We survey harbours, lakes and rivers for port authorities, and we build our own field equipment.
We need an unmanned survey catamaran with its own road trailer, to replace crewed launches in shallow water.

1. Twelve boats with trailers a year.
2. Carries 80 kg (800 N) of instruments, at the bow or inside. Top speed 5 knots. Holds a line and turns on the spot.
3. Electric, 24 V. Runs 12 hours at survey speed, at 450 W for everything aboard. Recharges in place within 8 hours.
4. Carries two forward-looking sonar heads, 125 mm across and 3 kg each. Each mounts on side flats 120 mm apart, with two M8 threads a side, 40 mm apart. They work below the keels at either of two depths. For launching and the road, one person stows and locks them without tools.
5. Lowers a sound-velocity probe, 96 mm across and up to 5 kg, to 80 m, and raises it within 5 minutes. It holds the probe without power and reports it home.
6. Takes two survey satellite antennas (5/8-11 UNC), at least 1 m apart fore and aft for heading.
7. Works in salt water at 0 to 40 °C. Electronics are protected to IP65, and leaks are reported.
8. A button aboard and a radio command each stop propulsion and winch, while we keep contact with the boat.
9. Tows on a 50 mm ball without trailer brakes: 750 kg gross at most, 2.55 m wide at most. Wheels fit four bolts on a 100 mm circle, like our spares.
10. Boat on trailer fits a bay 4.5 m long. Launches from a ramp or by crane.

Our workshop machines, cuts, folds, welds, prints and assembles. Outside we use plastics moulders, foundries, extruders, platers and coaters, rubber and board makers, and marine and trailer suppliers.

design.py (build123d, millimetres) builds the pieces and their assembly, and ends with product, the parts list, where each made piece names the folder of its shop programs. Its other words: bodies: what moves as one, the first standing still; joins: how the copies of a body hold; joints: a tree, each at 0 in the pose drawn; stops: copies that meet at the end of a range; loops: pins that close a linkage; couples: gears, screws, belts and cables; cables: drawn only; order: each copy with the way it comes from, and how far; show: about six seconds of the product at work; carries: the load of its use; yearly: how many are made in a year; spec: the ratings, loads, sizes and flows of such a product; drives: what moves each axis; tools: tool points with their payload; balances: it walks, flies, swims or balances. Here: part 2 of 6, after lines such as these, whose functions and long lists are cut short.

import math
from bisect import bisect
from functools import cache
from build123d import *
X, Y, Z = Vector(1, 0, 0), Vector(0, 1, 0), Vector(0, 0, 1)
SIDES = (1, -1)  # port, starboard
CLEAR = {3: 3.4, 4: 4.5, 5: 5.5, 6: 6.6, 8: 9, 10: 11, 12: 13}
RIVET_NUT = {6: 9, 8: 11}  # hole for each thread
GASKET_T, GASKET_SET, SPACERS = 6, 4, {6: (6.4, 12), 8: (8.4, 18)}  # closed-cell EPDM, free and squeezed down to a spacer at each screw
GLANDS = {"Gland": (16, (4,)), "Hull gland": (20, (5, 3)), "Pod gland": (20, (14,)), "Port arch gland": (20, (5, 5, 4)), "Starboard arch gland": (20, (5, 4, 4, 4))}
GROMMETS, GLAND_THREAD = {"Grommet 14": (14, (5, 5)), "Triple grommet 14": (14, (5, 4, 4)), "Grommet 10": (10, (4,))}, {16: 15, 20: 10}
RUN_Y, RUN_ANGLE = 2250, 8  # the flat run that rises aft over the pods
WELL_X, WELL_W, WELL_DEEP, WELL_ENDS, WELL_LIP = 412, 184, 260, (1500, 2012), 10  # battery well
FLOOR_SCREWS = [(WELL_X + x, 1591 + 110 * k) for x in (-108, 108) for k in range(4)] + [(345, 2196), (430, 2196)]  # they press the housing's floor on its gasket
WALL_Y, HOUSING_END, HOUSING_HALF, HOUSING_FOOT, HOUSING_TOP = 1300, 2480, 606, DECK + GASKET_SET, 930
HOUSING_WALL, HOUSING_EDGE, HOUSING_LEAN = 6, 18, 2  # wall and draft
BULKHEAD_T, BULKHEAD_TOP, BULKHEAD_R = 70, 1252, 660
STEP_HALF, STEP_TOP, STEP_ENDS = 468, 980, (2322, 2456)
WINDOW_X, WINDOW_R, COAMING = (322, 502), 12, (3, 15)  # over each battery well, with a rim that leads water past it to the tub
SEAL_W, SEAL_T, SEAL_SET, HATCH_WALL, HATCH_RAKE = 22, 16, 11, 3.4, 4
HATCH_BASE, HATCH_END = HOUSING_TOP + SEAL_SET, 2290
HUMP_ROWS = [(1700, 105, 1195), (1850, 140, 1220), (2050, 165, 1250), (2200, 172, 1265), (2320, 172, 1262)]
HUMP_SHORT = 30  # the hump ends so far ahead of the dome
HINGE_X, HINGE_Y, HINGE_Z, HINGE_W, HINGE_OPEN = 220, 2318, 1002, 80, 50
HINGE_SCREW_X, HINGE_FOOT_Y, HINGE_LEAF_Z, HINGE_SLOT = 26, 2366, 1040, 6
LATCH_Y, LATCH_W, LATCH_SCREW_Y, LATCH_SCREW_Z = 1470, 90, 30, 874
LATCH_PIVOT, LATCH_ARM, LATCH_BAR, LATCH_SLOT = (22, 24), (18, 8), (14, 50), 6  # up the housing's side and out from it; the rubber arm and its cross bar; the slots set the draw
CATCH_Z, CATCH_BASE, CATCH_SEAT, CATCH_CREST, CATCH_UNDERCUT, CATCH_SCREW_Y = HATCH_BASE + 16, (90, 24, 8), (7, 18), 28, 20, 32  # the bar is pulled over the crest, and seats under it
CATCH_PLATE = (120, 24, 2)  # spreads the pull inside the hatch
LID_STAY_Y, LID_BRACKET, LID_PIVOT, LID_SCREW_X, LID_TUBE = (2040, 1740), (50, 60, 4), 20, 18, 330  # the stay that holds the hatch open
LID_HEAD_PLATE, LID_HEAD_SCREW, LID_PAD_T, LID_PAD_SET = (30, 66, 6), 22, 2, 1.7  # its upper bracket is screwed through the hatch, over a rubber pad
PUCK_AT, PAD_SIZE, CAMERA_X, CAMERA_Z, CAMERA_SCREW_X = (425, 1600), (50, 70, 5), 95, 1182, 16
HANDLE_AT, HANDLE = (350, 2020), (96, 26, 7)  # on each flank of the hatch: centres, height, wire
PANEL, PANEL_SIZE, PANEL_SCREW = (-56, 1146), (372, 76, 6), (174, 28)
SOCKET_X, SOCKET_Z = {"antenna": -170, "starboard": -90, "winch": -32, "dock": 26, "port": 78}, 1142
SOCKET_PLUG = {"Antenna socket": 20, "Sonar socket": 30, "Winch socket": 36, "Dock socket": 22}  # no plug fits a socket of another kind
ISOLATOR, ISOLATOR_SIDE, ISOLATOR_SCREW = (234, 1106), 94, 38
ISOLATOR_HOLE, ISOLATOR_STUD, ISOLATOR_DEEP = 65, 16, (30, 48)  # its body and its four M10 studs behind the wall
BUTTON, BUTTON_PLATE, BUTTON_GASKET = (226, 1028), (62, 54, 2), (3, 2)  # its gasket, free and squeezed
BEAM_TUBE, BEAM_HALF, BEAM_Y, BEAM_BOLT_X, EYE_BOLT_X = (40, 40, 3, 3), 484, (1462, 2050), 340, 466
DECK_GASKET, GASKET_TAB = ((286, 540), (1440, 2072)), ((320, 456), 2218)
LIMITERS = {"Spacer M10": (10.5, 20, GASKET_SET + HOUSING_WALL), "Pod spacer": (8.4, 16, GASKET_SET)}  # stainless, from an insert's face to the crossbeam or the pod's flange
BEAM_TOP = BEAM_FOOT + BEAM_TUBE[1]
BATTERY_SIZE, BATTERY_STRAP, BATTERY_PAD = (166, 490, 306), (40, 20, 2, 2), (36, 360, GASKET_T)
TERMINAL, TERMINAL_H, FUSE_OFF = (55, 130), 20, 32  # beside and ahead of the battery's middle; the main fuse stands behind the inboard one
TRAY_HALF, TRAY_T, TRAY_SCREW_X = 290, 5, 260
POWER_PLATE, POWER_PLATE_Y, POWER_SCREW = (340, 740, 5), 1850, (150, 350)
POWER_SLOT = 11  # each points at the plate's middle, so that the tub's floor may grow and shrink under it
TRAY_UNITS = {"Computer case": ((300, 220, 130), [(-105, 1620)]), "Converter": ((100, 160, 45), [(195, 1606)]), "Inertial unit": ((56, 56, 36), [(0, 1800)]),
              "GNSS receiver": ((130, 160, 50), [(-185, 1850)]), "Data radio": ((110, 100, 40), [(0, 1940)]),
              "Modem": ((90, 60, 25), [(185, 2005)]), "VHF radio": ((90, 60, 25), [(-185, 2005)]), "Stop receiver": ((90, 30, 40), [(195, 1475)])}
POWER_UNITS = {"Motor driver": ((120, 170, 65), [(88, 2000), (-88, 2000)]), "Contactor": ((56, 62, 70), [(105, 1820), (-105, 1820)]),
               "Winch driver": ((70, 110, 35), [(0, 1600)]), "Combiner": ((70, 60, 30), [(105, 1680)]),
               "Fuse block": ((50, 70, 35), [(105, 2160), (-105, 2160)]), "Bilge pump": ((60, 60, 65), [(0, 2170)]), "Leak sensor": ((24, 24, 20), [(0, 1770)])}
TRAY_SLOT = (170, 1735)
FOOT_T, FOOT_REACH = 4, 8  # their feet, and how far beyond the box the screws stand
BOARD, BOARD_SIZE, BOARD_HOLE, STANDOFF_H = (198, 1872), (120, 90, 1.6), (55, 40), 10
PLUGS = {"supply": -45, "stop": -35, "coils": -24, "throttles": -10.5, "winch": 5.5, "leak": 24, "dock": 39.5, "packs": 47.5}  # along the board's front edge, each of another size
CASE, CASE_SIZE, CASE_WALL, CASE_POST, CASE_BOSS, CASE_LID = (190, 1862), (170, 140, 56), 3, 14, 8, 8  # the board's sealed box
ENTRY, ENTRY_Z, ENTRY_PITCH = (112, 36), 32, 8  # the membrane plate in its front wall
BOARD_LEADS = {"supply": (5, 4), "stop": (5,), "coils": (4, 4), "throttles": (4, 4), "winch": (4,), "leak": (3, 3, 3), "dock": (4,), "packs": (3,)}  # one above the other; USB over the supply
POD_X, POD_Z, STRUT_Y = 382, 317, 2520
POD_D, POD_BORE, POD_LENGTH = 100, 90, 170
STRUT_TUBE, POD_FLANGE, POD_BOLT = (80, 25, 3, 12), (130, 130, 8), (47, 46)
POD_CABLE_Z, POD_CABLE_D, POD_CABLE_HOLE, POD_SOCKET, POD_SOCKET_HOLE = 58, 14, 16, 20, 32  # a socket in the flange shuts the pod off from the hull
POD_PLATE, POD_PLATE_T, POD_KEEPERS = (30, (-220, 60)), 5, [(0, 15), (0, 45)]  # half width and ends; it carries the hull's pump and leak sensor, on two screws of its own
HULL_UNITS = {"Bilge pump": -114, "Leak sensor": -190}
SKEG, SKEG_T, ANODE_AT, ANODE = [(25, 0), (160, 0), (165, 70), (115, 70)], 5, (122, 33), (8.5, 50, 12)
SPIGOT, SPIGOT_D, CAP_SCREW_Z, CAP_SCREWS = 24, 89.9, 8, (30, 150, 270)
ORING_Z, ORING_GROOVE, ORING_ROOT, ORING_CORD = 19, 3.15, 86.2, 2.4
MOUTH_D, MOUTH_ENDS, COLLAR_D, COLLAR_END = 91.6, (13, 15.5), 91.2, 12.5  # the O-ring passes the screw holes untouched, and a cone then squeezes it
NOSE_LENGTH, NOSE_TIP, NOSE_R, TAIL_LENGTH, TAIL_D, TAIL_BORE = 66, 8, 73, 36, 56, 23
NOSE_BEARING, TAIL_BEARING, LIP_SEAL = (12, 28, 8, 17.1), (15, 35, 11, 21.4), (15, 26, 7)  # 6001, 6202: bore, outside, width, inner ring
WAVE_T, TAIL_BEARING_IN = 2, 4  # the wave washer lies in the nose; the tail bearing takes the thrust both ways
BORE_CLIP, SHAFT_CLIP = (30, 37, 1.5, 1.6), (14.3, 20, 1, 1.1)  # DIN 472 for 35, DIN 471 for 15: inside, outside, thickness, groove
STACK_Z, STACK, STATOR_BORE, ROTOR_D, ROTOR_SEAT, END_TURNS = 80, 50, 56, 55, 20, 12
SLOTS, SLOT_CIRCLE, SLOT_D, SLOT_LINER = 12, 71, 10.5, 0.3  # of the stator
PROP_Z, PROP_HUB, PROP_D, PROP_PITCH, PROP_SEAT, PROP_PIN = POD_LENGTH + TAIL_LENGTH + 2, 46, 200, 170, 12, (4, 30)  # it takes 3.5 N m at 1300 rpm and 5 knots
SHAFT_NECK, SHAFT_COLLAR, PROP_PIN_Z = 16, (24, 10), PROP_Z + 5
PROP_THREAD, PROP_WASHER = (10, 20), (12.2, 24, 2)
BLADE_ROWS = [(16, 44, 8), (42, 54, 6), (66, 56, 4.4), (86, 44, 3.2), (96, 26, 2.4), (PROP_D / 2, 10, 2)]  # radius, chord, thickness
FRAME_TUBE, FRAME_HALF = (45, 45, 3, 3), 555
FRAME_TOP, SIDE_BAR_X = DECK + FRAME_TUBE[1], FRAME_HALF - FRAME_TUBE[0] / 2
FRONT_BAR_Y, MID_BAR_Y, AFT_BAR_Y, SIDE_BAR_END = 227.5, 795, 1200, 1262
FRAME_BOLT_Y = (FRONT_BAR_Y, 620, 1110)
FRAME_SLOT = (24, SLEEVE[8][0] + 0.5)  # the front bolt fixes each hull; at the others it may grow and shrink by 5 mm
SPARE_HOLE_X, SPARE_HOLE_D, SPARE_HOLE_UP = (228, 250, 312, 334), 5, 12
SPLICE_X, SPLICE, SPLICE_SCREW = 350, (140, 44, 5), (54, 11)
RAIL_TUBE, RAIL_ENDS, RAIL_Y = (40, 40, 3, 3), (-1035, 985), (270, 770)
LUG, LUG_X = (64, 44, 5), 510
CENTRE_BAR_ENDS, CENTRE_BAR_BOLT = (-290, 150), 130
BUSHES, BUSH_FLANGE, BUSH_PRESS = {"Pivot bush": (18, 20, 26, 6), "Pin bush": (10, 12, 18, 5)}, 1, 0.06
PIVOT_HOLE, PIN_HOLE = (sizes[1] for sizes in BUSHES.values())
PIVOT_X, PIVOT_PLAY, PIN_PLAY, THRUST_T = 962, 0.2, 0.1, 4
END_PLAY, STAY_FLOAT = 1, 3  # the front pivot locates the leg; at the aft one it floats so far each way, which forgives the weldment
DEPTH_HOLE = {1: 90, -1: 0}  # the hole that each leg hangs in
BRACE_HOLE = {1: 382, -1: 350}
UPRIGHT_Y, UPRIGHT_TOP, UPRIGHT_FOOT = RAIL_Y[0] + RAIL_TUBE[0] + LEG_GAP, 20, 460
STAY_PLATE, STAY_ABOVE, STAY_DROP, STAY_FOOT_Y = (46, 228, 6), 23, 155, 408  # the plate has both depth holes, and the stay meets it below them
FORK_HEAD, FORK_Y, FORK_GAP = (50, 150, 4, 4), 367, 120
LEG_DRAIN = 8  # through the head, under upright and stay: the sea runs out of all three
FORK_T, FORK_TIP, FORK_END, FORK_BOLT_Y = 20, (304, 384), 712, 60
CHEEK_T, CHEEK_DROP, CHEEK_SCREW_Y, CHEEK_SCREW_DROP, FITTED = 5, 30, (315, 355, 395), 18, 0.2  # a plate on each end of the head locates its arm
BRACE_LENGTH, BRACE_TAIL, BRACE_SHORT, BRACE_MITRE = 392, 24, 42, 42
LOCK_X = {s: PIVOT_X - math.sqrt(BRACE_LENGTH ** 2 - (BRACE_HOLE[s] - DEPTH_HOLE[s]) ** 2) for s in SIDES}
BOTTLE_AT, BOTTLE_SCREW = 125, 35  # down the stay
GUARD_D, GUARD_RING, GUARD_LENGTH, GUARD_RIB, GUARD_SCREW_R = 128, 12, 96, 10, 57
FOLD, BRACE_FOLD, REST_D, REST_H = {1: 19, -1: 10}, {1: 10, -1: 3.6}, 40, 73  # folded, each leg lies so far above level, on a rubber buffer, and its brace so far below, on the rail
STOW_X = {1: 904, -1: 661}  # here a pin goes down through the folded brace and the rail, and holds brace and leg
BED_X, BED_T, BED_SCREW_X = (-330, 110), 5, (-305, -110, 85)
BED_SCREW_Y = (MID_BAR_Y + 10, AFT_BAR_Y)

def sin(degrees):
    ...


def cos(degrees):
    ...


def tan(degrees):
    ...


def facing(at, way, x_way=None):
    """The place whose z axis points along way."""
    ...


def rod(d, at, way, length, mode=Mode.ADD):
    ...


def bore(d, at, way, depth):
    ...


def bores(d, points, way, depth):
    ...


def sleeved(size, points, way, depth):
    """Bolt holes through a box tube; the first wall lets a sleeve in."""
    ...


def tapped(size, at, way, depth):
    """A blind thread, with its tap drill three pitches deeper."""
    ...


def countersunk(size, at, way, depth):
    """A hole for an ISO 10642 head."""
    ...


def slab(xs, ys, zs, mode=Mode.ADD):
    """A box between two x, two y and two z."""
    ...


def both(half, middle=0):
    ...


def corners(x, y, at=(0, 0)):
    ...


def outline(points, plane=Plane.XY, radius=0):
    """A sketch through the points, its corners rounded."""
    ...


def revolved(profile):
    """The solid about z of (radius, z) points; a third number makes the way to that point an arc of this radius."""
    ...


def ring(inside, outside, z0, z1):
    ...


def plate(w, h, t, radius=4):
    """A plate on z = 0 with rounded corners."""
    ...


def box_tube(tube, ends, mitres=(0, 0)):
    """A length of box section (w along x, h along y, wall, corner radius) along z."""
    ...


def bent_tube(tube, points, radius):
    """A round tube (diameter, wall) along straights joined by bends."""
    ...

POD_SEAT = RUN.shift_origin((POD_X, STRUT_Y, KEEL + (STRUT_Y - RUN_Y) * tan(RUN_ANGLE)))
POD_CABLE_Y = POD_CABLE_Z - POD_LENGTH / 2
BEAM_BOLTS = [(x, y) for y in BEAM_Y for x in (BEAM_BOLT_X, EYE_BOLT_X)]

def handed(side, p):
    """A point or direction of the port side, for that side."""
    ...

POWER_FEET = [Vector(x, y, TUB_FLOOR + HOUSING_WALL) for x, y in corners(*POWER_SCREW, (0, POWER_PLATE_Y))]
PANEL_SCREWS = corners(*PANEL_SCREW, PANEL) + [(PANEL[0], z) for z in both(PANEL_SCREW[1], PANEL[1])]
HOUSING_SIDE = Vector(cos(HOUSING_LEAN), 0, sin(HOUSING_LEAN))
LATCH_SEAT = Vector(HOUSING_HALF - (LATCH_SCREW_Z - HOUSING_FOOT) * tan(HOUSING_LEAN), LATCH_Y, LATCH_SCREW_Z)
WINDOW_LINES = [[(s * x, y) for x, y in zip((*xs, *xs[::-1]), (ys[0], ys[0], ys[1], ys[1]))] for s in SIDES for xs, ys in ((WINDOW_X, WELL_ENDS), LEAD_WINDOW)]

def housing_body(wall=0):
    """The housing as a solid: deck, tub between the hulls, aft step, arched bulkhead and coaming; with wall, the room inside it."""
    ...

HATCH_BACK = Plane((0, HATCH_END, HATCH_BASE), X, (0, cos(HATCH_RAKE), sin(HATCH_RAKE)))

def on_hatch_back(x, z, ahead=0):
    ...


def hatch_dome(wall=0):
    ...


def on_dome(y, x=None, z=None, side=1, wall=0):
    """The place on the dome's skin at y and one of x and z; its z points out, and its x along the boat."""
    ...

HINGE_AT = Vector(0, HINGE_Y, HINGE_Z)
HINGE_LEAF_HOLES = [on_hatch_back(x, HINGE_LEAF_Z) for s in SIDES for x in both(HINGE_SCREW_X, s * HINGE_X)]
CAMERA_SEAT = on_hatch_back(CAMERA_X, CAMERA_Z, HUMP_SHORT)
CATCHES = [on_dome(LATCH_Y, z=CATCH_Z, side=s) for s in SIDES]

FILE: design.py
LID_SEAT = on_dome(LID_STAY_Y[1], x=0) * Rot(0, 0, -90)
LID_HEAD_SCREWS = [(0, y) for y in both(LID_HEAD_SCREW)]
HANDLES = [on_dome(HANDLE_AT[1], x=s * HANDLE_AT[0]) * Pos(0, 0, -0.2) for s in SIDES]  # the skin falls away a little toward their feet
# Diameter, place, way out. Catches, handles, hinge leaves and backing plates are bedded in adhesive sealant over theirs; the camera's own gasket is undrawn
HATCH_HOLES = ([(CLEAR[6], p, HATCH_BACK.z_dir) for p in HINGE_LEAF_HOLES] + [(CLEAR[5], CAMERA_SEAT + X * x, HATCH_BACK.z_dir) for x in both(CAMERA_SCREW_X)]
               + [(CLEAR[4], (at * Pos(x, 0, 0)).position, at.z_axis.direction) for at in CATCHES for x in both(CATCH_SCREW_Y)]
               + [(CLEAR[4], (at * Pos(x, 0, 0)).position, at.z_axis.direction) for at in HANDLES for x in both(HANDLE[0] / 2)]
               + [(CLEAR[6], (LID_SEAT * Pos(*xy)).position, LID_SEAT.z_axis.direction) for xy in LID_HEAD_SCREWS])


@cache
def hatch_body(wall=0):
    """The hatch as a solid that runs on past its trimmed edges; with wall, the room under it."""
    with BuildPart(mode=Mode.PRIVATE) as dome:
        add(hatch_dome(wall))
        split(bisect_by=HATCH_BACK.offset(-wall), keep=Keep.BOTTOM)
        fillet(dome.faces().sort_by(Axis.Y)[-1].edges().sort_by(SortBy.LENGTH)[-1], 25 - wall)
    with BuildPart(mode=Mode.PRIVATE) as hump:
        for y, half, top in HUMP_ROWS:
            flank = [(half - wall + 18, 1020), (half - wall + 2, top - 70), (half - 22 - 0.7 * wall, top - 24 - 0.7 * wall), (half - 70, top - 8 - wall)]
            with BuildSketch(Plane.XZ.offset(-y)):
                with BuildLine():
                    crown = Spline(*flank, (0, top - wall), *[(-x, z) for x, z in flank[::-1]])
                    Line(crown @ 1, crown @ 0)
                make_face()
        loft()
        split(bisect_by=HATCH_BACK.offset(-wall - HUMP_SHORT), keep=Keep.BOTTOM)
        fillet(hump.faces().sort_by(Axis.Y)[-1].edges().sort_by(SortBy.LENGTH)[-1], 20 - wall)
    with BuildPart(mode=Mode.PRIVATE) as body:
        add(dome.part)
        add(hump.part)
        fillet(body.edges(Select.NEW), 6 + wall)
    return body.part


def make_hatch():
    with BuildPart() as p:
        add(hatch_body())
        split(bisect_by=Plane.XY.offset(HATCH_BASE))
        split(bisect_by=Plane.XZ.offset(-WALL_Y), keep=Keep.BOTTOM)
        add(hatch_body(HATCH_WALL), mode=Mode.SUBTRACT)
        add([Solid.make_cylinder(d / 2, 10, Plane(at + out, z_dir=-out)) for d, at, out in HATCH_HOLES], mode=Mode.SUBTRACT)
    return p.part


def make_deck_gasket():
    # Between a hull and the housing, round the battery well and the glands
    (x0, x1), (y0, y1), (t0, t1), end = *DECK_GASKET, *GASKET_TAB
    with BuildPart() as p:
        extrude(outline([(x0, y0), (x1, y0), (x1, y1), (t1, y1), (t1, end), (t0, end), (t0, y1), (x0, y1)], radius=10), GASKET_T)
        for line in WINDOW_LINES[:2]:
            extrude(outline(line, radius=WINDOW_R), GASKET_T, mode=Mode.SUBTRACT)
        for d, points in ((LIMITERS["Spacer M10"][1], BEAM_BOLTS), (SPACERS[8][1], FLOOR_SCREWS)):
            bores(d + 0.5, [(*xy, 0) for xy in points], Z, GASKET_T)
    return p.part


def make_well_coaming():
    # The lip that grips under the floor is undrawn
    (t, high), w, length = COAMING, WINDOW_X[1] - WINDOW_X[0], WELL_ENDS[1] - WELL_ENDS[0]
    with BuildPart() as p:
        add(plate(w + 2 * t, length + 2 * t, high, WINDOW_R + t))
        with Locations((0, 0, -HOUSING_WALL)):
            add(plate(w + 0.4, length + 0.4, HOUSING_WALL, WINDOW_R + 0.2))
            add(plate(w - 2 * t, length - 2 * t, HOUSING_WALL + high, WINDOW_R - t), mode=Mode.SUBTRACT)
    return p.part


def make_hatch_seal():
    # One closed run under the hatch's edge and over the front wall; its hollow, and the channel that grips the edge, are undrawn
    arch = WALL_Y + HOUSING_EDGE
    line = [(on_dome(y, z=HATCH_BASE).position.X - 2, y) for y in (WALL_Y, *range(WALL_Y + 200, HATCH_END - 30, 150), HATCH_END - 26)]
    line += [(line[-1][0] - 8, HATCH_END - 9), (line[-1][0] - 26, HATCH_END - 2)]
    edge = outline(line + [(-x, y) for x, y in line[::-1]], Plane.XY.offset(HATCH_BASE)).wire()
    with BuildPart() as p:
        extrude(Face(edge.offset_2d(SEAL_W / 2, Kind.INTERSECTION), [edge.offset_2d(-SEAL_W / 2, Kind.INTERSECTION)]), SEAL_T + 1, dir=-Z)
        split(bisect_by=Plane.XZ.offset(-arch), keep=Keep.BOTTOM)
        rod(2 * (BULKHEAD_R + SEAL_SET), (0, arch, BULKHEAD_TOP - BULKHEAD_R), Y, SEAL_W)
        split(bisect_by=Plane.XY.offset(HATCH_BASE - SEAL_T - 1))
        add(housing_body(SEAL_T - SEAL_SET), mode=Mode.SUBTRACT)
    return p.part


def make_hinge_base():
    foot = STEP_TOP - HINGE_Z
    with BuildPart() as p:
        slab(both(HINGE_W / 2), (22, 62), (foot, foot + 5))
        for x in (-HINGE_W / 2, HINGE_W / 2 - 12):
            rod(24, (x, 0, 0), X, 12)
            extrude(outline([(-4, -11), (22, foot), (36, foot), (36, foot + 5), (6, 10)], Plane.YZ.offset(x)), 12)
        rod(8, (-HINGE_W / 2, 0, 0), X, HINGE_W)
        bores(CLEAR[6], [(x, HINGE_FOOT_Y - HINGE_Y, foot) for x in both(HINGE_SCREW_X)], Z, 5)
    return p.part


def make_hinge_leaf():
    seat = on_hatch_back(0, HINGE_LEAF_Z) - HINGE_AT
    with BuildPart() as p:
        rod(24, (12.5 - HINGE_W / 2, 0, 0), X, HINGE_W - 25)
        slab(both(20), (seat.Y + 5, 0), (-6, 6))
        with Locations(facing(seat, HATCH_BACK.z_dir, -X) * Pos(0, -17, 0)):
            add(plate(HINGE_W, 62, 5))
        bore(8.1, (-HINGE_W / 2, 0, 0), X, HINGE_W)
        with BuildSketch(Plane(seat, -X, HATCH_BACK.z_dir)):
            with GridLocations(2 * HINGE_SCREW_X, 0, 2, 1):
                SlotCenterToCenter(HINGE_SLOT, CLEAR[6], rotation=90)
        extrude(amount=5, mode=Mode.SUBTRACT)
    return p.part


def make_backing_plate():
    # Inside the hatch, behind a hinge
    with BuildPart() as p:
        add(plate(HINGE_W + 10, 30, 6))
        bores(6, [(x, 0, 0) for x in both(HINGE_SCREW_X)], Z, 6)
    return p.part


LATCHES = {s: facing(handed(s, LATCH_SEAT), handed(s, HOUSING_SIDE), s * Y) for s in SIDES}
LATCH_REACH = Vector(0, *tuple((LATCHES[1].inverse() * CATCHES[0] * Pos(0, *CATCH_SEAT)).position)[1:]) - Vector(0, *LATCH_PIVOT)  # stretched, from the pivot to the bar
LATCH_OPEN = LATCH_REACH.get_angle(Z)


def make_latch_base():
    (up, out), (w, t) = LATCH_PIVOT, LATCH_ARM
    with BuildPart() as p:
        slab(both(LATCH_W / 2), (-11, up + 8), (0, 4))
        for x in (-w / 2 - 3.3, w / 2 + 0.3):
            slab((x, x + 3), (up - t / 2 - 5, up + 8), (4, out + 14))
        slab(both(w / 2 + 1), (up - t / 2 - 5, up - t / 2), (out + 9, out + 14))  # the open arm lies on this web
        rod(5, (-w / 2 - 1, up, out), X, w + 2)
        with BuildSketch():
            with GridLocations(2 * LATCH_SCREW_Y, 0, 2, 1):
                SlotCenterToCenter(LATCH_SLOT, CLEAR[6], rotation=90)
        extrude(amount=4, mode=Mode.SUBTRACT)
    return p.part


def make_latch_lever():
    """The rubber arm, with its cross bar and the tab that the hand pulls."""
    (w, t), (d, length), reach = LATCH_ARM, LATCH_BAR, LATCH_REACH.length
    with BuildPart(mode=Mode.PRIVATE) as arm:
        slab(both(w / 2), both(t / 2), (0, reach + 26))
        rod(d, (-w / 2, 0, 0), X, w)
        rod(d, (-length / 2, 0, reach), X, length)
        bore(5.1, (-w / 2, 0, 0), X, w)
    with BuildPart() as p:
        add(facing((0, *LATCH_PIVOT), LATCH_REACH, X) * arm.part)
    return p.part


def make_latch_catch():
    """It stands on the hatch's flank; y runs up the skin, and the arm lies between its two fingers."""
    (up, out), r, half = CATCH_SEAT, LATCH_BAR[0] / 2, CATCH_BASE[1] / 2
    root, crest = (up - (r - 0.5) / cos(CATCH_UNDERCUT) + (z - out) * tan(CATCH_UNDERCUT) for z in (out - r, CATCH_CREST))
    finger = [(-half, 0), (half, 0), (half, out - r), (root, out - r), (crest, CATCH_CREST), (crest - 8, CATCH_CREST + 8), (-half + 3, CATCH_CREST + 8), (-half, out)]
    with BuildPart() as p:
        add(plate(*CATCH_BASE))
        for x in (-LATCH_BAR[1] / 2, LATCH_ARM[0] / 2 + 2):
            extrude(outline(finger, Plane.YZ.offset(x)), (LATCH_BAR[1] - LATCH_ARM[0]) / 2 - 2)
        bores(4, [(x, 0, 0) for x in both(CATCH_SCREW_Y)], Z, CATCH_BASE[2])
    return p.part


def make_catch_plate():
    with BuildPart() as p:
        add(plate(*CATCH_PLATE))
        bores(CLEAR[4], [(x, 0, 0) for x in both(CATCH_SCREW_Y)], Z, CATCH_PLATE[2])
    return p.part


# The telescopic stay of the hatch, with a bracket at each end; its catch is undrawn
LID_BRACKETS = [Pos(0, LID_STAY_Y[0], BEAM_TOP + TRAY_T), LID_SEAT * Pos(0, 0, -HATCH_WALL - LID_PAD_SET) * Rot(180, 0, 0)]
LID_FOOT, LID_HEAD = ((at * Pos(0, 0, LID_PIVOT)).position for at in LID_BRACKETS)
LID_SHUT, LID_OPEN = (HINGE_AT + (LID_HEAD - HINGE_AT).rotate(Axis.X, -angle) - LID_FOOT for angle in (0, HINGE_OPEN))
LID_STROKE = LID_OPEN.length - LID_SHUT.length


def stay_bracket(size, d, holes):
    with BuildPart() as p:
        add(plate(*size))
        for x in (-9.2, 6.2):
            slab((x, x + 3), both(8), (0, LID_PIVOT))
            rod(16, (x, 0, LID_PIVOT), X, 3)
        rod(6, (-9.2, 0, LID_PIVOT), X, 18.4)
        bores(d, [(*xy, 0) for xy in holes], Z, size[2])
    return p.part


def make_stay_bracket():
    return stay_bracket(LID_BRACKET, CLEAR[4], [(x, 0) for x in both(LID_SCREW_X)])


def make_stay_head():
    return stay_bracket(LID_HEAD_PLATE, 6, LID_HEAD_SCREWS)


def make_stay_pad():
    with BuildPart() as p:
        add(plate(*LID_HEAD_PLATE[:2], LID_PAD_T))
        bores(CLEAR[6], [(*xy, 0) for xy in LID_HEAD_SCREWS], Z, LID_PAD_T)
    return p.part


def stay_end(profile, eye):
    """A turned (radius, z) profile with an eye at z = eye."""
    with BuildPart() as p:
        add(revolved(profile))
        rod(16, (-6, 0, eye), X, 12)
        bore(6.1, (-6, 0, eye), X, 12)
    return p.part


def make_stay_tube():
    floor = LID_TUBE - LID_STROKE - 20
    return stay_end([(0, 0), (5, 0), (5, 16), (8, 16), (8, LID_TUBE), (5.05, LID_TUBE), (5.05, LID_TUBE - 10), (6.55, LID_TUBE - 10), (6.55, floor), (0, floor)], 0)


def make_stay_rod():
    start = LID_TUBE - LID_STROKE - 20
    return stay_end([(0, start), (6.5, start), (6.5, start + 10), (5, start + 10), (5, LID_SHUT.length), (0, LID_SHUT.length)], LID_SHUT.length)


def make_hatch_handle():
    centres, high, d = HANDLE
    with BuildPart() as p:
        bent_tube((d, 0), [(x * centres / 2, 0, z * high) for x, z in ((-1, 0), (-1, 1), (1, 1), (1, 0))], 14)
        bores(4, [(x, 0, 0) for x in both(centres / 2)], Z, 10)
    return p.part


def make_puck_antenna():
    with BuildPart() as p:
        add(plate(56, 130, 30, 14))
        chamfer(p.faces().sort_by(Axis.Z)[-1].edges(), 6)
    return p.part


def make_puck_pad():
    with BuildPart() as p:
        add(plate(*PAD_SIZE, 10))
    return p.part


def make_stern_camera():
    with BuildPart() as p:
        slab(both(26), both(14), (0, 12))
        slab((-120, -10), (-14, 16), (12, 52))
        slab((-68, -56), (-55, -14), (20, 32))
        bore(22, (-99, 1, 50), Z, 2)
        bores(5, [(x, 0, 0) for x in both(CAMERA_SCREW_X)], Z, 9)
    return p.part


# ================================================================ fittings of the front wall
def panel_plate(t, socket, screw):
    with BuildPart() as p:
        add(plate(*PANEL_SIZE[:2], t))
        bores(socket, [(x - PANEL[0], SOCKET_Z - PANEL[1], 0) for x in SOCKET_X.values()], Z, t)
        bores(screw, [(x - PANEL[0], z - PANEL[1], 0) for x, z in PANEL_SCREWS], Z, t)
    return p.part


def make_socket_panel():
    return panel_plate(PANEL_SIZE[2], 16, CLEAR[6])


def make_panel_gasket():
    return panel_plate(GASKET_T, 18, SPACERS[6][1] + 0.5)


def screw_in(thread, length, profile, passage=0, hexagon=0):
    """A fitting that screws into a wall: its thread below z = 0, its body the (radius, z) profile above."""
    with BuildPart() as p:
        add(revolved([(0, -length), (thread / 2, -length), (thread / 2, 0), *profile]))
        if hexagon:
            extrude(hexagonal(hexagon), 4)
        if passage:
            bore(passage, (0, 0, -length), Z, 100)
    return p.part


def make_socket(name):
    r = SOCKET_PLUG[name] / 2
    return screw_in(16, 14, [(max(r - 1, 11), 0), (max(r - 1, 11), 6), (r - 3, 6), (r - 3, 12), (r, 12), (r, 30), (r - 4, 34), (0, 34)], 8)


def make_charge_socket():
    """With its cap."""
    return screw_in(22, 30, [(18, 0), (18, 4), (15, 4), (15, 20), (13, 22), (0, 22)])


def lead_holes(name):
    """Diameter and place of each lead in a gland or a grommet."""
    d, leads = (GLANDS | GROMMETS)[name]
    return [(lead, (X * 0.22 * d * (len(leads) > 1)).rotate(Axis.Z, 90 + 360 * k / len(leads))) for k, lead in enumerate(leads)]


def make_gland(name):
    """Its cap nut and sealing insert are drawn fast"""
    d = GLANDS[name][0]
    r, length, top = d / 2 + 2.5, GLAND_THREAD[d], d + 9
    with BuildPart() as p:
        add(screw_in(d, length, [(d / 2, 4), (r, 4), (r, top - 5), (r - 3, top), (0, top)], hexagon=d + 4))
        bore(d - 5, (0, 0, -length), Z, length + top - 14)
        for lead, at in lead_holes(name):
            bore(lead, at, Z, top)
    return p.part


def make_skin_fitting():
    return screw_in(16, 30, [(16, 0), (14, 4), (0, 4)], 10.5)


def make_vent():
    return screw_in(16, 15, [(40, 0), (40, 8), (30, 14), (0, 14)])


def make_vent_plug():
    return screw_in(16, 15, [(8, 4), (8, 8), (0, 8)], hexagon=22)


def make_stop_button():
    return screw_in(22, 34, [(15, 0), (15, 6), (12, 8), (10, 8), (10, 11), (0, 12)])


def button_plate(t):
    with BuildPart() as p:
        with Locations((0, -4)):
            add(plate(*BUTTON_PLATE[:2], t))
        bore(22.4, (0, 0, 0), Z, t)
    return p.part


def make_button_plate():
    return button_plate(BUTTON_PLATE[2])


def make_button_gasket():
    return button_plate(BUTTON_GASKET[0])


def make_isolator_gasket():
    # Between the isolator's flange and the wall, with a spacer at each screw
    with BuildPart() as p:
        add(plate(ISOLATOR_SIDE + 4, ISOLATOR_SIDE + 4, GASKET_T, 11))
        bore(ISOLATOR_HOLE, (0, 0, 0), Z, GASKET_T)
        bores(SPACERS[6][1] + 0.5, [(*xy, 0) for xy in corners(ISOLATOR_SCREW, ISOLATOR_SCREW)], Z, GASKET_T)
    return p.part


def make_isolator():
    with BuildPart() as p:
        add(plate(ISOLATOR_SIDE, ISOLATOR_SIDE, 8, 9))
        slab(both(24), (ISOLATOR_SIDE / 2 - 1, ISOLATOR_SIDE / 2 + 8), (0, 8))  # holder for a label
        add(revolved([(0, 8), (42, 8), (40, 24), (0, 24)]))
        rod(ISOLATOR_HOLE - 1, (0, 0, 0), -Z, ISOLATOR_DEEP[0])
        for xy in corners(ISOLATOR_STUD, ISOLATOR_STUD):
            rod(10, (*xy, 0), -Z, ISOLATOR_DEEP[1])
        bores(CLEAR[6], [(*xy, 0) for xy in corners(ISOLATOR_SCREW, ISOLATOR_SCREW)], Z, 8)
        bore(12.1, (0, 0, 10), Z, 14)
    return p.part


def make_isolator_dial():
    with BuildPart() as p:
        add(ring(60, 79, 24, 27))
    return p.part


def make_isolator_knob():
    with BuildPart() as p:
        add(revolved([(0, 10), (6, 10), (6, 24.3), (29, 24.3), (27, 34), (0, 34)]))
        with Locations((0, 0, 34)):
            add(plate(16, 52, 14, 7))
    return p.part


# ================================================================ inside the housing
def make_crossbeam():
    with BuildPart() as p:
        box_tube(BEAM_TUBE, both(BEAM_HALF))
        sleeved(10, [(0, BEAM_TUBE[1] / 2, s * x) for s in SIDES for x in (BEAM_BOLT_X, EYE_BOLT_X)], -Y, BEAM_TUBE[1])
        bores(RIVET_NUT[6], [(0, BEAM_TUBE[1] / 2, s * x) for s in SIDES for x in (TRAY_SCREW_X, WELL_X)], -Y, BEAM_TUBE[2])
    return p.part


TERMINALS = [Vector(x, -TERMINAL[1], BATTERY_SIZE[2] + TERMINAL_H) for x in both(TERMINAL[0])]


def make_battery():
    w, length, high = BATTERY_SIZE
    with BuildPart() as p:
        add(plate(w, length, high, 14))
        chamfer(p.faces().sort_by(Axis.Z)[-1].edges(), 4)
        chamfer(p.faces().sort_by(Axis.Z)[0].edges(), 8)
        for y in both(length / 2 - 40):
            slab(both(45), both(16, y), (high - 22, high), Mode.SUBTRACT)  # hand holds
        for at in TERMINALS:
            rod(26, at, -Z, TERMINAL_H)
        bores(8, TERMINALS, -Z, 17)
    return p.part


def make_fuse_holder():
    with BuildPart() as p:
        slab(both(11), (-11, FUSE_OFF + 13), (0, 3))
        with Locations((0, FUSE_OFF, 3)):
            add(plate(24, 24, 32))
        bore(CLEAR[8], (0, 0, 0), Z, 3)
    return p.part


STRAP_ENDS = (BEAM_Y[0] - 18, BEAM_Y[1] + 18)


def make_battery_strap():
    high, wall = BATTERY_STRAP[1:3]
    with BuildPart() as p:
        box_tube(BATTERY_STRAP, STRAP_ENDS)
        for d, depth in ((CLEAR[6], high), (12, wall)):  # the screws' heads pass the upper wall
            bores(d, [(0, -high / 2, y) for y in BEAM_Y], Y, depth)
    return p.part


def make_battery_pad():
    with BuildPart() as p:
        add(plate(*BATTERY_PAD))
    return p.part


def unit_feet(size, at=(0, 0)):
    w, length = size[:2]
    return [(at[0] + x, at[1] + y) for y in both(length / 2 + FOOT_REACH) for x in (both(w / 2 - 10) if w > 115 else (0,))]


def unit_screws(units):
    return [xy for size, places in units.values() for at in places for xy in unit_feet(size, at)]


def make_unit(name):
    """A bought box on its feet, with a socket on each side; the large ones are finned."""
    w, length, high = size = (TRAY_UNITS | POWER_UNITS)[name][0]
    with BuildPart() as p:
        add(plate(w, length + 4 * FOOT_REACH, FOOT_T))
        add(plate(w, length, high, w / 2 - 2 if name in ("Bilge pump", "Contactor") else 5))
        chamfer(p.faces().sort_by(Axis.Z)[-1].edges(), 1.5)
        rod(min(16, high / 2), (-w / 2 - 6, 0, high / 2 + 2), X, w + 12)
        if name in ("Motor driver", "Computer case", "Converter"):
            with Locations((0, 0, high)):
                with GridLocations(14, 0, int(w / 14) - 1, 1):
                    Box(7, length + 2, 16, mode=Mode.SUBTRACT)
        bores(CLEAR[4], [(*xy, 0) for xy in unit_feet(size)], Z, FOOT_T)
    return p.part


BOARD_SCREWS = corners(*BOARD_HOLE, (BOARD[0] - CASE[0], BOARD[1] - CASE[1]))  # in its box
CASE_SCREWS = corners((CASE_SIZE[0] - CASE_POST) / 2, (CASE_SIZE[1] - CASE_POST) / 2)
TRAY_SCREWS = [(x, y) for y in BEAM_Y for x in both(TRAY_SCREW_X)]
LID_SCREWS = [(x, LID_STAY_Y[0]) for x in both(LID_SCREW_X)]


def make_equipment_tray():
    with BuildPart() as p:
        with Locations((0, sum(BEAM_Y) / 2)):
            add(plate(2 * TRAY_HALF, BEAM_Y[1] - BEAM_Y[0] + BEAM_TUBE[0], TRAY_T, 10))
        with Locations(TRAY_SLOT):
            add(plate(140, 44, TRAY_T, 20), mode=Mode.SUBTRACT)
        for d, points in ((CLEAR[6], TRAY_SCREWS), (4, unit_screws(TRAY_UNITS) + unit_feet(CASE_SIZE, CASE) + LID_SCREWS)):
            bores(d, [(*xy, 0) for xy in points], Z, TRAY_T)
    return p.part


def make_power_plate():
    with BuildPart() as p:
        with Locations((0, POWER_PLATE_Y)):
            add(plate(*POWER_PLATE, 10))
        with BuildSketch():
            for q in POWER_FEET:
                with Locations((q.X, q.Y)):
                    SlotOverall(POWER_SLOT, CLEAR[6], rotation=math.degrees(math.atan2(q.Y - POWER_PLATE_Y, q.X)))
        extrude(amount=POWER_PLATE[2], mode=Mode.SUBTRACT)
        bores(4, [(*xy, 0) for xy in unit_screws(POWER_UNITS)], Z, POWER_PLATE[2])
    return p.part


def make_control_board():
    with BuildPart() as p:
        add(plate(*BOARD_SIZE, 3))
        bores(3.2, [(*xy, 0) for xy in corners(*BOARD_HOLE)], Z, BOARD_SIZE[2])
    return p.part


def case_room(z):
    """Hollows the board's box or its lid between the two z, and leaves the corner posts."""
    w, length, high = CASE_SIZE
    for x, y in ((CASE_WALL, CASE_POST), (CASE_POST, CASE_WALL)):
        slab(both(w / 2 - x), both(length / 2 - y), z, Mode.SUBTRACT)


def make_board_case():
    w, length, high = CASE_SIZE
    with BuildPart() as p:
        add(plate(w, length + 4 * FOOT_REACH, FOOT_T))
        add(plate(w, length, high, 6))
        case_room((FOOT_T, high))
        for xy in BOARD_SCREWS:
            rod(8, (*xy, 0), Z, CASE_BOSS)
        slab(both(ENTRY[0] / 2, BOARD[0] - CASE[0]), both(CASE_WALL, -length / 2), both(ENTRY[1] / 2, ENTRY_Z), Mode.SUBTRACT)
        bores(3, [(*xy, CASE_BOSS) for xy in BOARD_SCREWS], -Z, TRAY_T + 1)
        bores(4, [(*xy, high) for xy in CASE_SCREWS], -Z, 14)
        bores(CLEAR[4], [(*xy, 0) for xy in unit_feet(CASE_SIZE)], Z, FOOT_T)
    return p.part


def make_case_lid():
    # Its gasket and its breather membrane are undrawn
    with BuildPart() as p:
        add(plate(*CASE_SIZE[:2], CASE_LID, 6))
        case_room((0, CASE_LID - CASE_WALL))
        bores(CLEAR[4], [(*xy, 0) for xy in CASE_SCREWS], Z, CASE_LID)
    return p.part


def make_entry_plate():
    """Its lip lies on the box's front wall, at z = 0."""
    w, h = ENTRY
    with BuildPart() as p:
        add(plate(w + 8, h + 8, 3))
        slab(both(w / 2 + 0.2), both(h / 2 + 0.2), (-CASE_WALL - 2, 0))
        for plug, leads in BOARD_LEADS.items():
            for k, lead in enumerate(leads):
                bore(lead, (PLUGS[plug], ENTRY_PITCH * (k - 1), 3), -Z, 10)
    return p.part


def make_standoff():
    with BuildPart() as p:
        extrude(hexagonal(5.5), STANDOFF_H)
        rod(3, (0, 0, 0), -Z, TRAY_T)
        bore(3, (0, 0, STANDOFF_H), -Z, 7)
    return p.part


# ================================================================ pods: z runs aft along the shaft, and -y is up
TAIL_Z, TAIL_END = POD_LENGTH - SPIGOT, POD_LENGTH + TAIL_LENGTH
CAP_SCREW_WAYS = [Vector(cos(a), sin(a), 0) for a in CAP_SCREWS]
CAP_SCREW_ZS = (CAP_SCREW_Z, POD_LENGTH - CAP_SCREW_Z)
STRUT_HIGH = POD_SEAT.origin.Z - (GASKET_SET + POD_FLANGE[2]) / cos(RUN_ANGLE) - POD_Z - POD_D / 2
SEAL_ZS = (TAIL_END - 2 * LIP_SEAL[2] - 2, TAIL_END - LIP_SEAL[2])
THREAD_Z = PROP_Z + PROP_HUB - 2
NOSE_FLOOR = SPIGOT - NOSE_BEARING[2] - WAVE_T
TAIL_SEAT = (TAIL_Z + TAIL_BEARING_IN, TAIL_Z + TAIL_BEARING_IN + TAIL_BEARING[2])
BORE_GROOVE, SHAFT_GROOVE = (TAIL_SEAT[0] - BORE_CLIP[3], TAIL_SEAT[0]), (TAIL_SEAT[1], TAIL_SEAT[1] + SHAFT_CLIP[3])
MOUTH = [(MOUTH_D / 2 + 0.5, 0), (MOUTH_D / 2, 0.5), (MOUTH_D / 2, MOUTH_ENDS[0]), (POD_BORE / 2, MOUTH_ENDS[1])]


def make_motor_tube():
    r = POD_D / 2
    with BuildPart() as p:
        add(revolved([(r, 0), (r, POD_LENGTH), *[(radius, POD_LENGTH - z) for radius, z in MOUTH], *MOUTH[::-1]]))
        for z in CAP_SCREW_ZS:
            for way in CAP_SCREW_WAYS:
                countersunk(5, way * r + Z * z, -way, 7)
        bore(POD_CABLE_HOLE, (0, -r, POD_CABLE_Z), Y, 7)
    return p.part


def spigot_profile(z, way, groove=True):
    """From the shoulder at z to the spigot's end, with its collar, O-ring groove and lead-in."""
    r, collar, (near, far) = SPIGOT_D / 2, COLLAR_D / 2, both(ORING_GROOVE / 2, ORING_Z)
    line = [(collar, 0), (collar, COLLAR_END), (r, COLLAR_END + 1), *[(r, near), (ORING_ROOT / 2, near), (ORING_ROOT / 2, far), (r, far)] * groove, (r, SPIGOT - 1), (r - 1, SPIGOT)]
    return [(radius, z + way * along) for radius, along in line]


def make_nose_cap():
    seat, floor = NOSE_BEARING[1] / 2, NOSE_FLOOR
    with BuildPart() as p:
        add(revolved([(0, -NOSE_LENGTH), (NOSE_TIP, -NOSE_LENGTH), (POD_D / 2, 0, -NOSE_R), *spigot_profile(0, 1), (seat + 0.5, SPIGOT), (seat, SPIGOT - 0.5), (seat, floor),
                      (TAIL_BORE / 2, floor), (TAIL_BORE / 2, floor - 4), (0, floor - 4)]))
        for way in CAP_SCREW_WAYS:
            tapped(5, way * (COLLAR_D / 2) + Z * CAP_SCREW_ZS[0], -way, 10)
    return p.part

def make_tail_cap():
    seat, floor, seal = TAIL_BEARING[1] / 2, TAIL_SEAT[1], LIP_SEAL[1] / 2
    with BuildPart() as p:
        add(revolved([(TAIL_D / 2, TAIL_END), (POD_D / 2, POD_LENGTH + 8), (POD_D / 2, POD_LENGTH), *spigot_profile(POD_LENGTH, -1), (seat + 0.5, TAIL_Z), (seat, TAIL_Z + 0.5), (seat, floor),
                      (TAIL_BORE / 2, floor), (TAIL_BORE / 2, SEAL_ZS[0]), (seal, SEAL_ZS[0]), (seal, TAIL_END - 0.5), (seal + 0.5, TAIL_END)]))
        add(ring(TAIL_BORE, BORE_CLIP[1], *BORE_GROOVE), mode=Mode.SUBTRACT)
        for way in CAP_SCREW_WAYS:
            tapped(5, way * (COLLAR_D / 2) + Z * CAP_SCREW_ZS[1], -way, 10)
    return p.part


def stepped(steps, start, lead=0.5):
    """The (radius, z) line of (diameter, end) steps from start; each step that grows toward the middle begins with a chamfer."""
    line, z = [], start
    for k, (d, end) in enumerate(steps):
        before, after = (steps[j][0] if 0 <= j < len(steps) else 0 for j in (k - 1, k + 1))
        line += [(d / 2 - lead, z), (d / 2, z + lead)] if d > before else [(d / 2, z)]
        line += [(d / 2, end - lead), (d / 2 - lead, end)] if d > after else [(d / 2, end)]
        z = end
    return line


POD_SHAFT_STEPS = [(NOSE_BEARING[0], SPIGOT), (SHAFT_NECK, STACK_Z - SHAFT_COLLAR[1]), (SHAFT_COLLAR[0], STACK_Z), (ROTOR_SEAT, TAIL_SEAT[0]), (TAIL_BEARING[0], PROP_Z),
                   (PROP_SEAT, THREAD_Z), (PROP_THREAD[0], THREAD_Z + PROP_THREAD[1])]
POD_SHAFT_LINE = stepped(POD_SHAFT_STEPS, SPIGOT - NOSE_BEARING[2])


def solid_about_z(line):
    return revolved([(0, line[0][1]), *line, (0, line[-1][1])])


def make_pod_shaft():
    with BuildPart() as p:
        add(solid_about_z(POD_SHAFT_LINE))
        add(ring(SHAFT_CLIP[0], ROTOR_SEAT, *SHAFT_GROOVE), mode=Mode.SUBTRACT)
        bore(PROP_PIN[0], (-PROP_SEAT, 0, PROP_PIN_Z), X, 2 * PROP_SEAT)
    return p.part


def make_stator():
    with BuildPart() as p:
        add(ring(STATOR_BORE, POD_BORE - 0.1, 0, STACK))
        with PolarLocations(SLOT_CIRCLE / 2, SLOTS):
            Cylinder(SLOT_D / 2, 3 * STACK, mode=Mode.SUBTRACT)
        with PolarLocations(30, SLOTS):
            Box(8, 2, 3 * STACK, mode=Mode.SUBTRACT)
    return p.part


def make_winding():
    with BuildPart() as p:
        add(ring(60, 84, -END_TURNS, 0))
        add(ring(60, 84, STACK, STACK + END_TURNS))
        with PolarLocations(SLOT_CIRCLE / 2, SLOTS):
            Cylinder(SLOT_D / 2 - SLOT_LINER, STACK, align=(Align.CENTER, Align.CENTER, Align.MIN))
    return p.part


def make_rotor():
    with BuildPart() as p:
        add(ring(ROTOR_SEAT - 0.03, ROTOR_D, 0, STACK))
        with PolarLocations(ROTOR_D / 2, 10):
            Box(6, 2.5, 3 * STACK, mode=Mode.SUBTRACT)  # between the rows of magnets
    return p.part


def make_ring(inside, outside, width):
    with BuildPart() as p:
        add(ring(inside, outside, 0, width))
    return p.part


def make_o_ring():
    with BuildPart() as p:
        Torus(86 / 2 + ORING_CORD / 2, ORING_CORD / 2)
    return p.part


def make_lip_seal():
    shaft, seat, width = LIP_SEAL[0] / 2, LIP_SEAL[1] / 2, LIP_SEAL[2]
    with BuildPart() as p:
        add(revolved([(shaft + 1, 0), (seat, 0), (seat, width), (seat - 1.5, width), (seat - 1.5, 2), (shaft + 2, 2), (shaft + 1.5, width - 1), (shaft - 0.2, width - 2)]))
    return p.part


def make_strut():
    with BuildPart() as p:
        box_tube(STRUT_TUBE, (0, STRUT_HIGH), (0, RUN_ANGLE))
    return p.part


def pod_plate(t, bolt, lead):
    with BuildPart() as p:
        add(plate(*POD_FLANGE[:2], t, 14))
        bores(bolt, [(*xy, 0) for xy in corners(*POD_BOLT)], Z, t)
        bore(lead, (0, POD_CABLE_Y, 0), Z, t)
    return p.part


def make_pod_flange():
    return pod_plate(POD_FLANGE[2], CLEAR[8], POD_SOCKET)


def make_pod_gasket():
    with BuildPart() as p:
        add(pod_plate(GASKET_T, LIMITERS["Pod spacer"][1] + 0.5, POD_SOCKET_HOLE))
        bores(12, [(*xy, 0) for xy in POD_KEEPERS], Z, GASKET_T)  # for the heads of the hull plate's screws
    return p.part


def make_pod_socket():
    """With the plug of the hull's lead, which is drawn down through the hull's hole and mated in the open before the pod is bolted up."""
    return screw_in(POD_SOCKET, POD_FLANGE[2], [(10, 4), (14, 4), (14, 38), (10, 46), (0, 46)], POD_CABLE_D, 24)


HULL_UNIT_SCREWS = [xy for name, y in HULL_UNITS.items() for xy in unit_feet(POWER_UNITS[name][0], (0, y))]


def make_hull_plate():
    """Inside the hull, between the bosses of the pod's inserts."""
    half, ends = POD_PLATE
    with BuildPart() as p:
        with Locations((0, sum(ends) / 2)):
            add(plate(2 * half, ends[1] - ends[0], POD_PLATE_T, 10))
        for d, points in ((6, POD_KEEPERS), (POD_SOCKET_HOLE + 2, [(0, POD_CABLE_Y)]), (4, HULL_UNIT_SCREWS)):
            bores(d, [(*xy, 0) for xy in points], Z, POD_PLATE_T)
    return p.part


def make_propeller_washer():
    return make_ring(*PROP_WASHER)


def make_skeg():
    with BuildPart() as p:
        extrude(outline(SKEG, radius=3), SKEG_T)
        bore(CLEAR[8], (*ANODE_AT, 0), Z, SKEG_T)
    return p.part


def make_anode():
    hole, d, t = ANODE
    with BuildPart() as p:
        add(revolved([(hole / 2, 0), (d / 2, 0), (d / 2, 3), (11, t, -30), (hole / 2, t)]))
    return p.part


@cache
def make_port_propeller():
    """Three left-handed blades of even pitch."""
    with BuildPart(mode=Mode.PRIVATE) as blade:
        for radius, chord, thick in BLADE_ROWS:
            angle = -math.degrees(math.atan(PROP_PITCH / (2 * math.pi * radius)))
            with BuildSketch(Plane((radius, 0, PROP_HUB / 2), (0, cos(angle), sin(angle)), X)):
                Ellipse(chord / 2, thick / 2)
        loft()
    with BuildPart() as p:
        add(revolved([(0, 0), (TAIL_D / 2, 0), (20, PROP_HUB), (0, PROP_HUB)]))
        with PolarLocations(0, 3):
            add(blade.part)
        bore(PROP_SEAT + 0.3, (0, 0, 0), Z, PROP_HUB)
        bore(PROP_WASHER[1] + 0.6, (0, 0, 0), Z, PROP_WASHER[2])
        slab(both(PROP_PIN[1] / 2 + 0.5), both(PROP_PIN[0] / 2 + 0.15), (0, PROP_PIN_Z - PROP_Z + 3), Mode.SUBTRACT)
    return p.part


def make_starboard_propeller():
    port = make_port_propeller()
    with BuildPart() as p:
        mirror(port, Plane.XZ)
    return p.part


# ================================================================ bow frame and rails; z runs along each bar
BAR, CROSS_HALF = FRAME_TUBE[0] / 2, FRAME_HALF - FRAME_TUBE[0]
SPLICE_SCREWS = [xy for s in SIDES for xy in corners(*SPLICE_SCREW, (s * SPLICE_X, 0))]
CENTRE_BOLTS = both(CENTRE_BAR_BOLT, sum(CENTRE_BAR_ENDS) / 2)
BED_SCREWS = [(x, y) for y in BED_SCREW_Y for x in BED_SCREW_X]


def make_front_bar():
    with BuildPart() as p:
        box_tube(FRAME_TUBE, both(FRAME_HALF))
        sleeved(8, [(0, BAR, s * SIDE_BAR_X) for s in SIDES], -Y, 2 * BAR)
        bores(RIVET_NUT[6], [(-BAR, z, x) for x, z in SPLICE_SCREWS], X, FRAME_TUBE[2])
    return p.part


def make_side_bar():
    with BuildPart() as p:
        box_tube(FRAME_TUBE, (FRONT_BAR_Y + BAR, SIDE_BAR_END))
        with BuildSketch(Plane.XZ):
            with Locations(*[(0, y) for y in FRAME_BOLT_Y[1:]]):
                SlotOverall(*FRAME_SLOT, rotation=90)
        extrude(amount=BAR, both=True, mode=Mode.SUBTRACT)
        bore(RIVET_NUT[8], (0, -BAR, UPRIGHT_Y), Y, FRAME_TUBE[2])
    return p.part


def make_cross_bar(y):
    """The middle and the aft bar, which carry the winch bed."""
    with BuildPart() as p:
        box_tube(FRAME_TUBE, both(CROSS_HALF))
        bores(RIVET_NUT[6], [(at - y, BAR, x) for x, at in BED_SCREWS if abs(at - y) < BAR], -Y, FRAME_TUBE[2])
        if y == MID_BAR_Y:
            sleeved(10, [(BAR, 0, x) for x in CENTRE_BOLTS], -X, 2 * BAR)
            bores(SPARE_HOLE_D, [(-BAR, SPARE_HOLE_UP, s * x) for s in SIDES for x in SPARE_HOLE_X], X, FRAME_TUBE[2])
    return p.part


def make_mid_bar():
    return make_cross_bar(MID_BAR_Y)


def make_aft_bar():
    return make_cross_bar(AFT_BAR_Y)


def make_centre_bar():
    with BuildPart() as p:
        box_tube(RAIL_TUBE, CENTRE_BAR_ENDS)
        sleeved(10, [(-RAIL_TUBE[0] / 2, 0, x) for x in CENTRE_BOLTS], X, RAIL_TUBE[0])
    return p.part


def make_rail_lug():
    with BuildPart() as p:
        add(plate(*LUG, 2))
        bore(CLEAR[10], (0, (RAIL_TUBE[1] - LUG[1]) / 2, 0), Z, LUG[2])
    return p.part


def make_barrel_bolt():
    # The catch on the front bar for clip-on equipment; its bolt is drawn fast in its guides
    with BuildPart() as p:
        add(plate(*SPLICE))
        for x in both(26):
            slab(both(6, x), both(18), (SPLICE[2], 22))
        rod(12, (-38, 0, 14), X, 76)
        rod(8, (0, 0, 14), -Y, 34)
        bores(CLEAR[6], [(*xy, 0) for xy in corners(*SPLICE_SCREW)], Z, SPLICE[2])
    return p.part


def rail_tube(way):
    """Its x points aft; the sleeves of its bolts go in along way."""
    box_tube(RAIL_TUBE, RAIL_ENDS)
    sleeved(10, [Z * x - way * RAIL_TUBE[0] / 2 for x in both(LUG_X)], way, RAIL_TUBE[0])
    bores(PIVOT_HOLE, [(-RAIL_TUBE[0] / 2, 0, x) for x in both(PIVOT_X)], X, RAIL_TUBE[0])


def make_rail():
    with BuildPart() as p:
        rail_tube(-X)
        bores(PIN_HOLE, [(-RAIL_TUBE[0] / 2, 0, s * x) for s in SIDES for x in LOCK_X.values()], X, RAIL_TUBE[0])
        bores(PIN_HOLE, [(BRACE_Y - RAIL_Y[0], RAIL_TUBE[1] / 2, s * x) for s in SIDES for x in STOW_X.values()], -Y, RAIL_TUBE[1])
    return p.part


def make_rear_rail():
    with BuildPart() as p:
        rail_tube(X)
    return p.part


def make_tube_plug(tube):
    w, h, wall, radius = tube
    with BuildPart() as p:
        add(plate(w, h, 3, radius))
        slab(both(w / 2 - wall), both(h / 2 - wall), (-9, 0))
    return p.part


def make_leg_rest():
    return screw_in(8, 15, [(REST_D / 2, 0), (REST_D / 2, REST_H), (0, REST_H)])


# ================================================================ folding legs
STAY_PLATE_Y = RAIL_Y[1] - RAIL_TUBE[0] / 2 - 2 * BUSH_FLANGE - STAY_FLOAT  # its aft face
BRACE_Y = RAIL_Y[0] - THRUST_T
# How far along the folded brace its stow pin crosses it.
STOW_ALONG = {s: (STOW_X[s] - PIVOT_X + (BRACE_HOLE[s] - DEPTH_HOLE[s]) * cos(FOLD[s])) / cos(BRACE_FOLD[s]) for s in SIDES}
STOW_HOLES = [(Vector(-RAIL_TUBE[0] / 2 - 2, 0, STOW_ALONG[s] - (RAIL_TUBE[0] / 2 + 2) * tan(a)), Vector(cos(a), 0, sin(a))) for s, a in BRACE_FOLD.items()]
STAY_RUN = Vector(0, STAY_PLATE_Y - STAY_PLATE[2] - STAY_FOOT_Y, UPRIGHT_FOOT - STAY_DROP)
STAY_MITRES = (STAY_RUN.get_angle(Z), STAY_RUN.get_angle(Z) - 90)
BRACE_ENDS = (-BRACE_TAIL, BRACE_LENGTH - BRACE_SHORT)
FORK_Z, FORK_UNDER = -UPRIGHT_FOOT - FORK_HEAD[0] / 2, -UPRIGHT_FOOT - FORK_HEAD[0]
FORK_BOLTS, CHEEK_SCREWS = [(y, FORK_Z) for y in both(FORK_BOLT_Y, FORK_Y)], [(y, FORK_UNDER - CHEEK_SCREW_DROP) for y in CHEEK_SCREW_Y]
GUARD_SCREWS = [Vector(cos(a), sin(a), 0) * GUARD_SCREW_R for a in (90, 210, 330)]


def make_upright():
    with BuildPart() as p:
        box_tube(RAIL_TUBE, (-UPRIGHT_FOOT, UPRIGHT_TOP))
        bores(PIVOT_HOLE, [(0, -RAIL_TUBE[1] / 2, -z) for z in (*DEPTH_HOLE.values(), *BRACE_HOLE.values())], Y, RAIL_TUBE[1])
    return p.part


def make_stay():
    with BuildPart() as p:
        box_tube(RAIL_TUBE, (0, STAY_RUN.length), STAY_MITRES)
        for d, depth in ((CLEAR[6], RAIL_TUBE[0]), (11, RAIL_TUBE[2])):  # the screws' heads pass the outer wall
            bores(d, [(RAIL_TUBE[0] / 2, 0, z) for z in both(BOTTLE_SCREW, STAY_RUN.length - BOTTLE_AT)], -X, depth)
    return p.part


def make_stay_plate():
    with BuildPart() as p:
        with Locations((0, STAY_ABOVE - STAY_PLATE[1] / 2)):
            add(plate(*STAY_PLATE))
        bores(PIVOT_HOLE, [(0, -z, 0) for z in DEPTH_HOLE.values()], Z, STAY_PLATE[2])
    return p.part


def make_fork_head():
    with BuildPart() as p:
        box_tube(FORK_HEAD, both(FORK_GAP / 2 - CHEEK_T))
        bores(LEG_DRAIN, [(FORK_HEAD[0] / 2, FORK_Y - y, 0) for y in (UPRIGHT_Y, STAY_FOOT_Y)], -X, FORK_HEAD[0])
    return p.part


def fork_plate(t, foot, screw):
    """The outline that an arm and its cheek share, closed by the points of foot."""
    front, back = both(FORK_HEAD[1] / 2, FORK_Y)
    extrude(outline([(front, -UPRIGHT_FOOT), (front, FORK_UNDER), *foot, (back - CHEEK_DROP, FORK_UNDER - CHEEK_DROP), (back, FORK_UNDER), (back, -UPRIGHT_FOOT)], radius=4), t)
    for d, points in ((10 + FITTED, FORK_BOLTS), (screw, CHEEK_SCREWS)):
        bores(d, [(*xy, 0) for xy in points], Z, t)


def make_fork_cheek():
    with BuildPart() as p:
        fork_plate(CHEEK_T, [(FORK_TIP[0], FORK_UNDER - CHEEK_DROP)], 5)
    return p.part
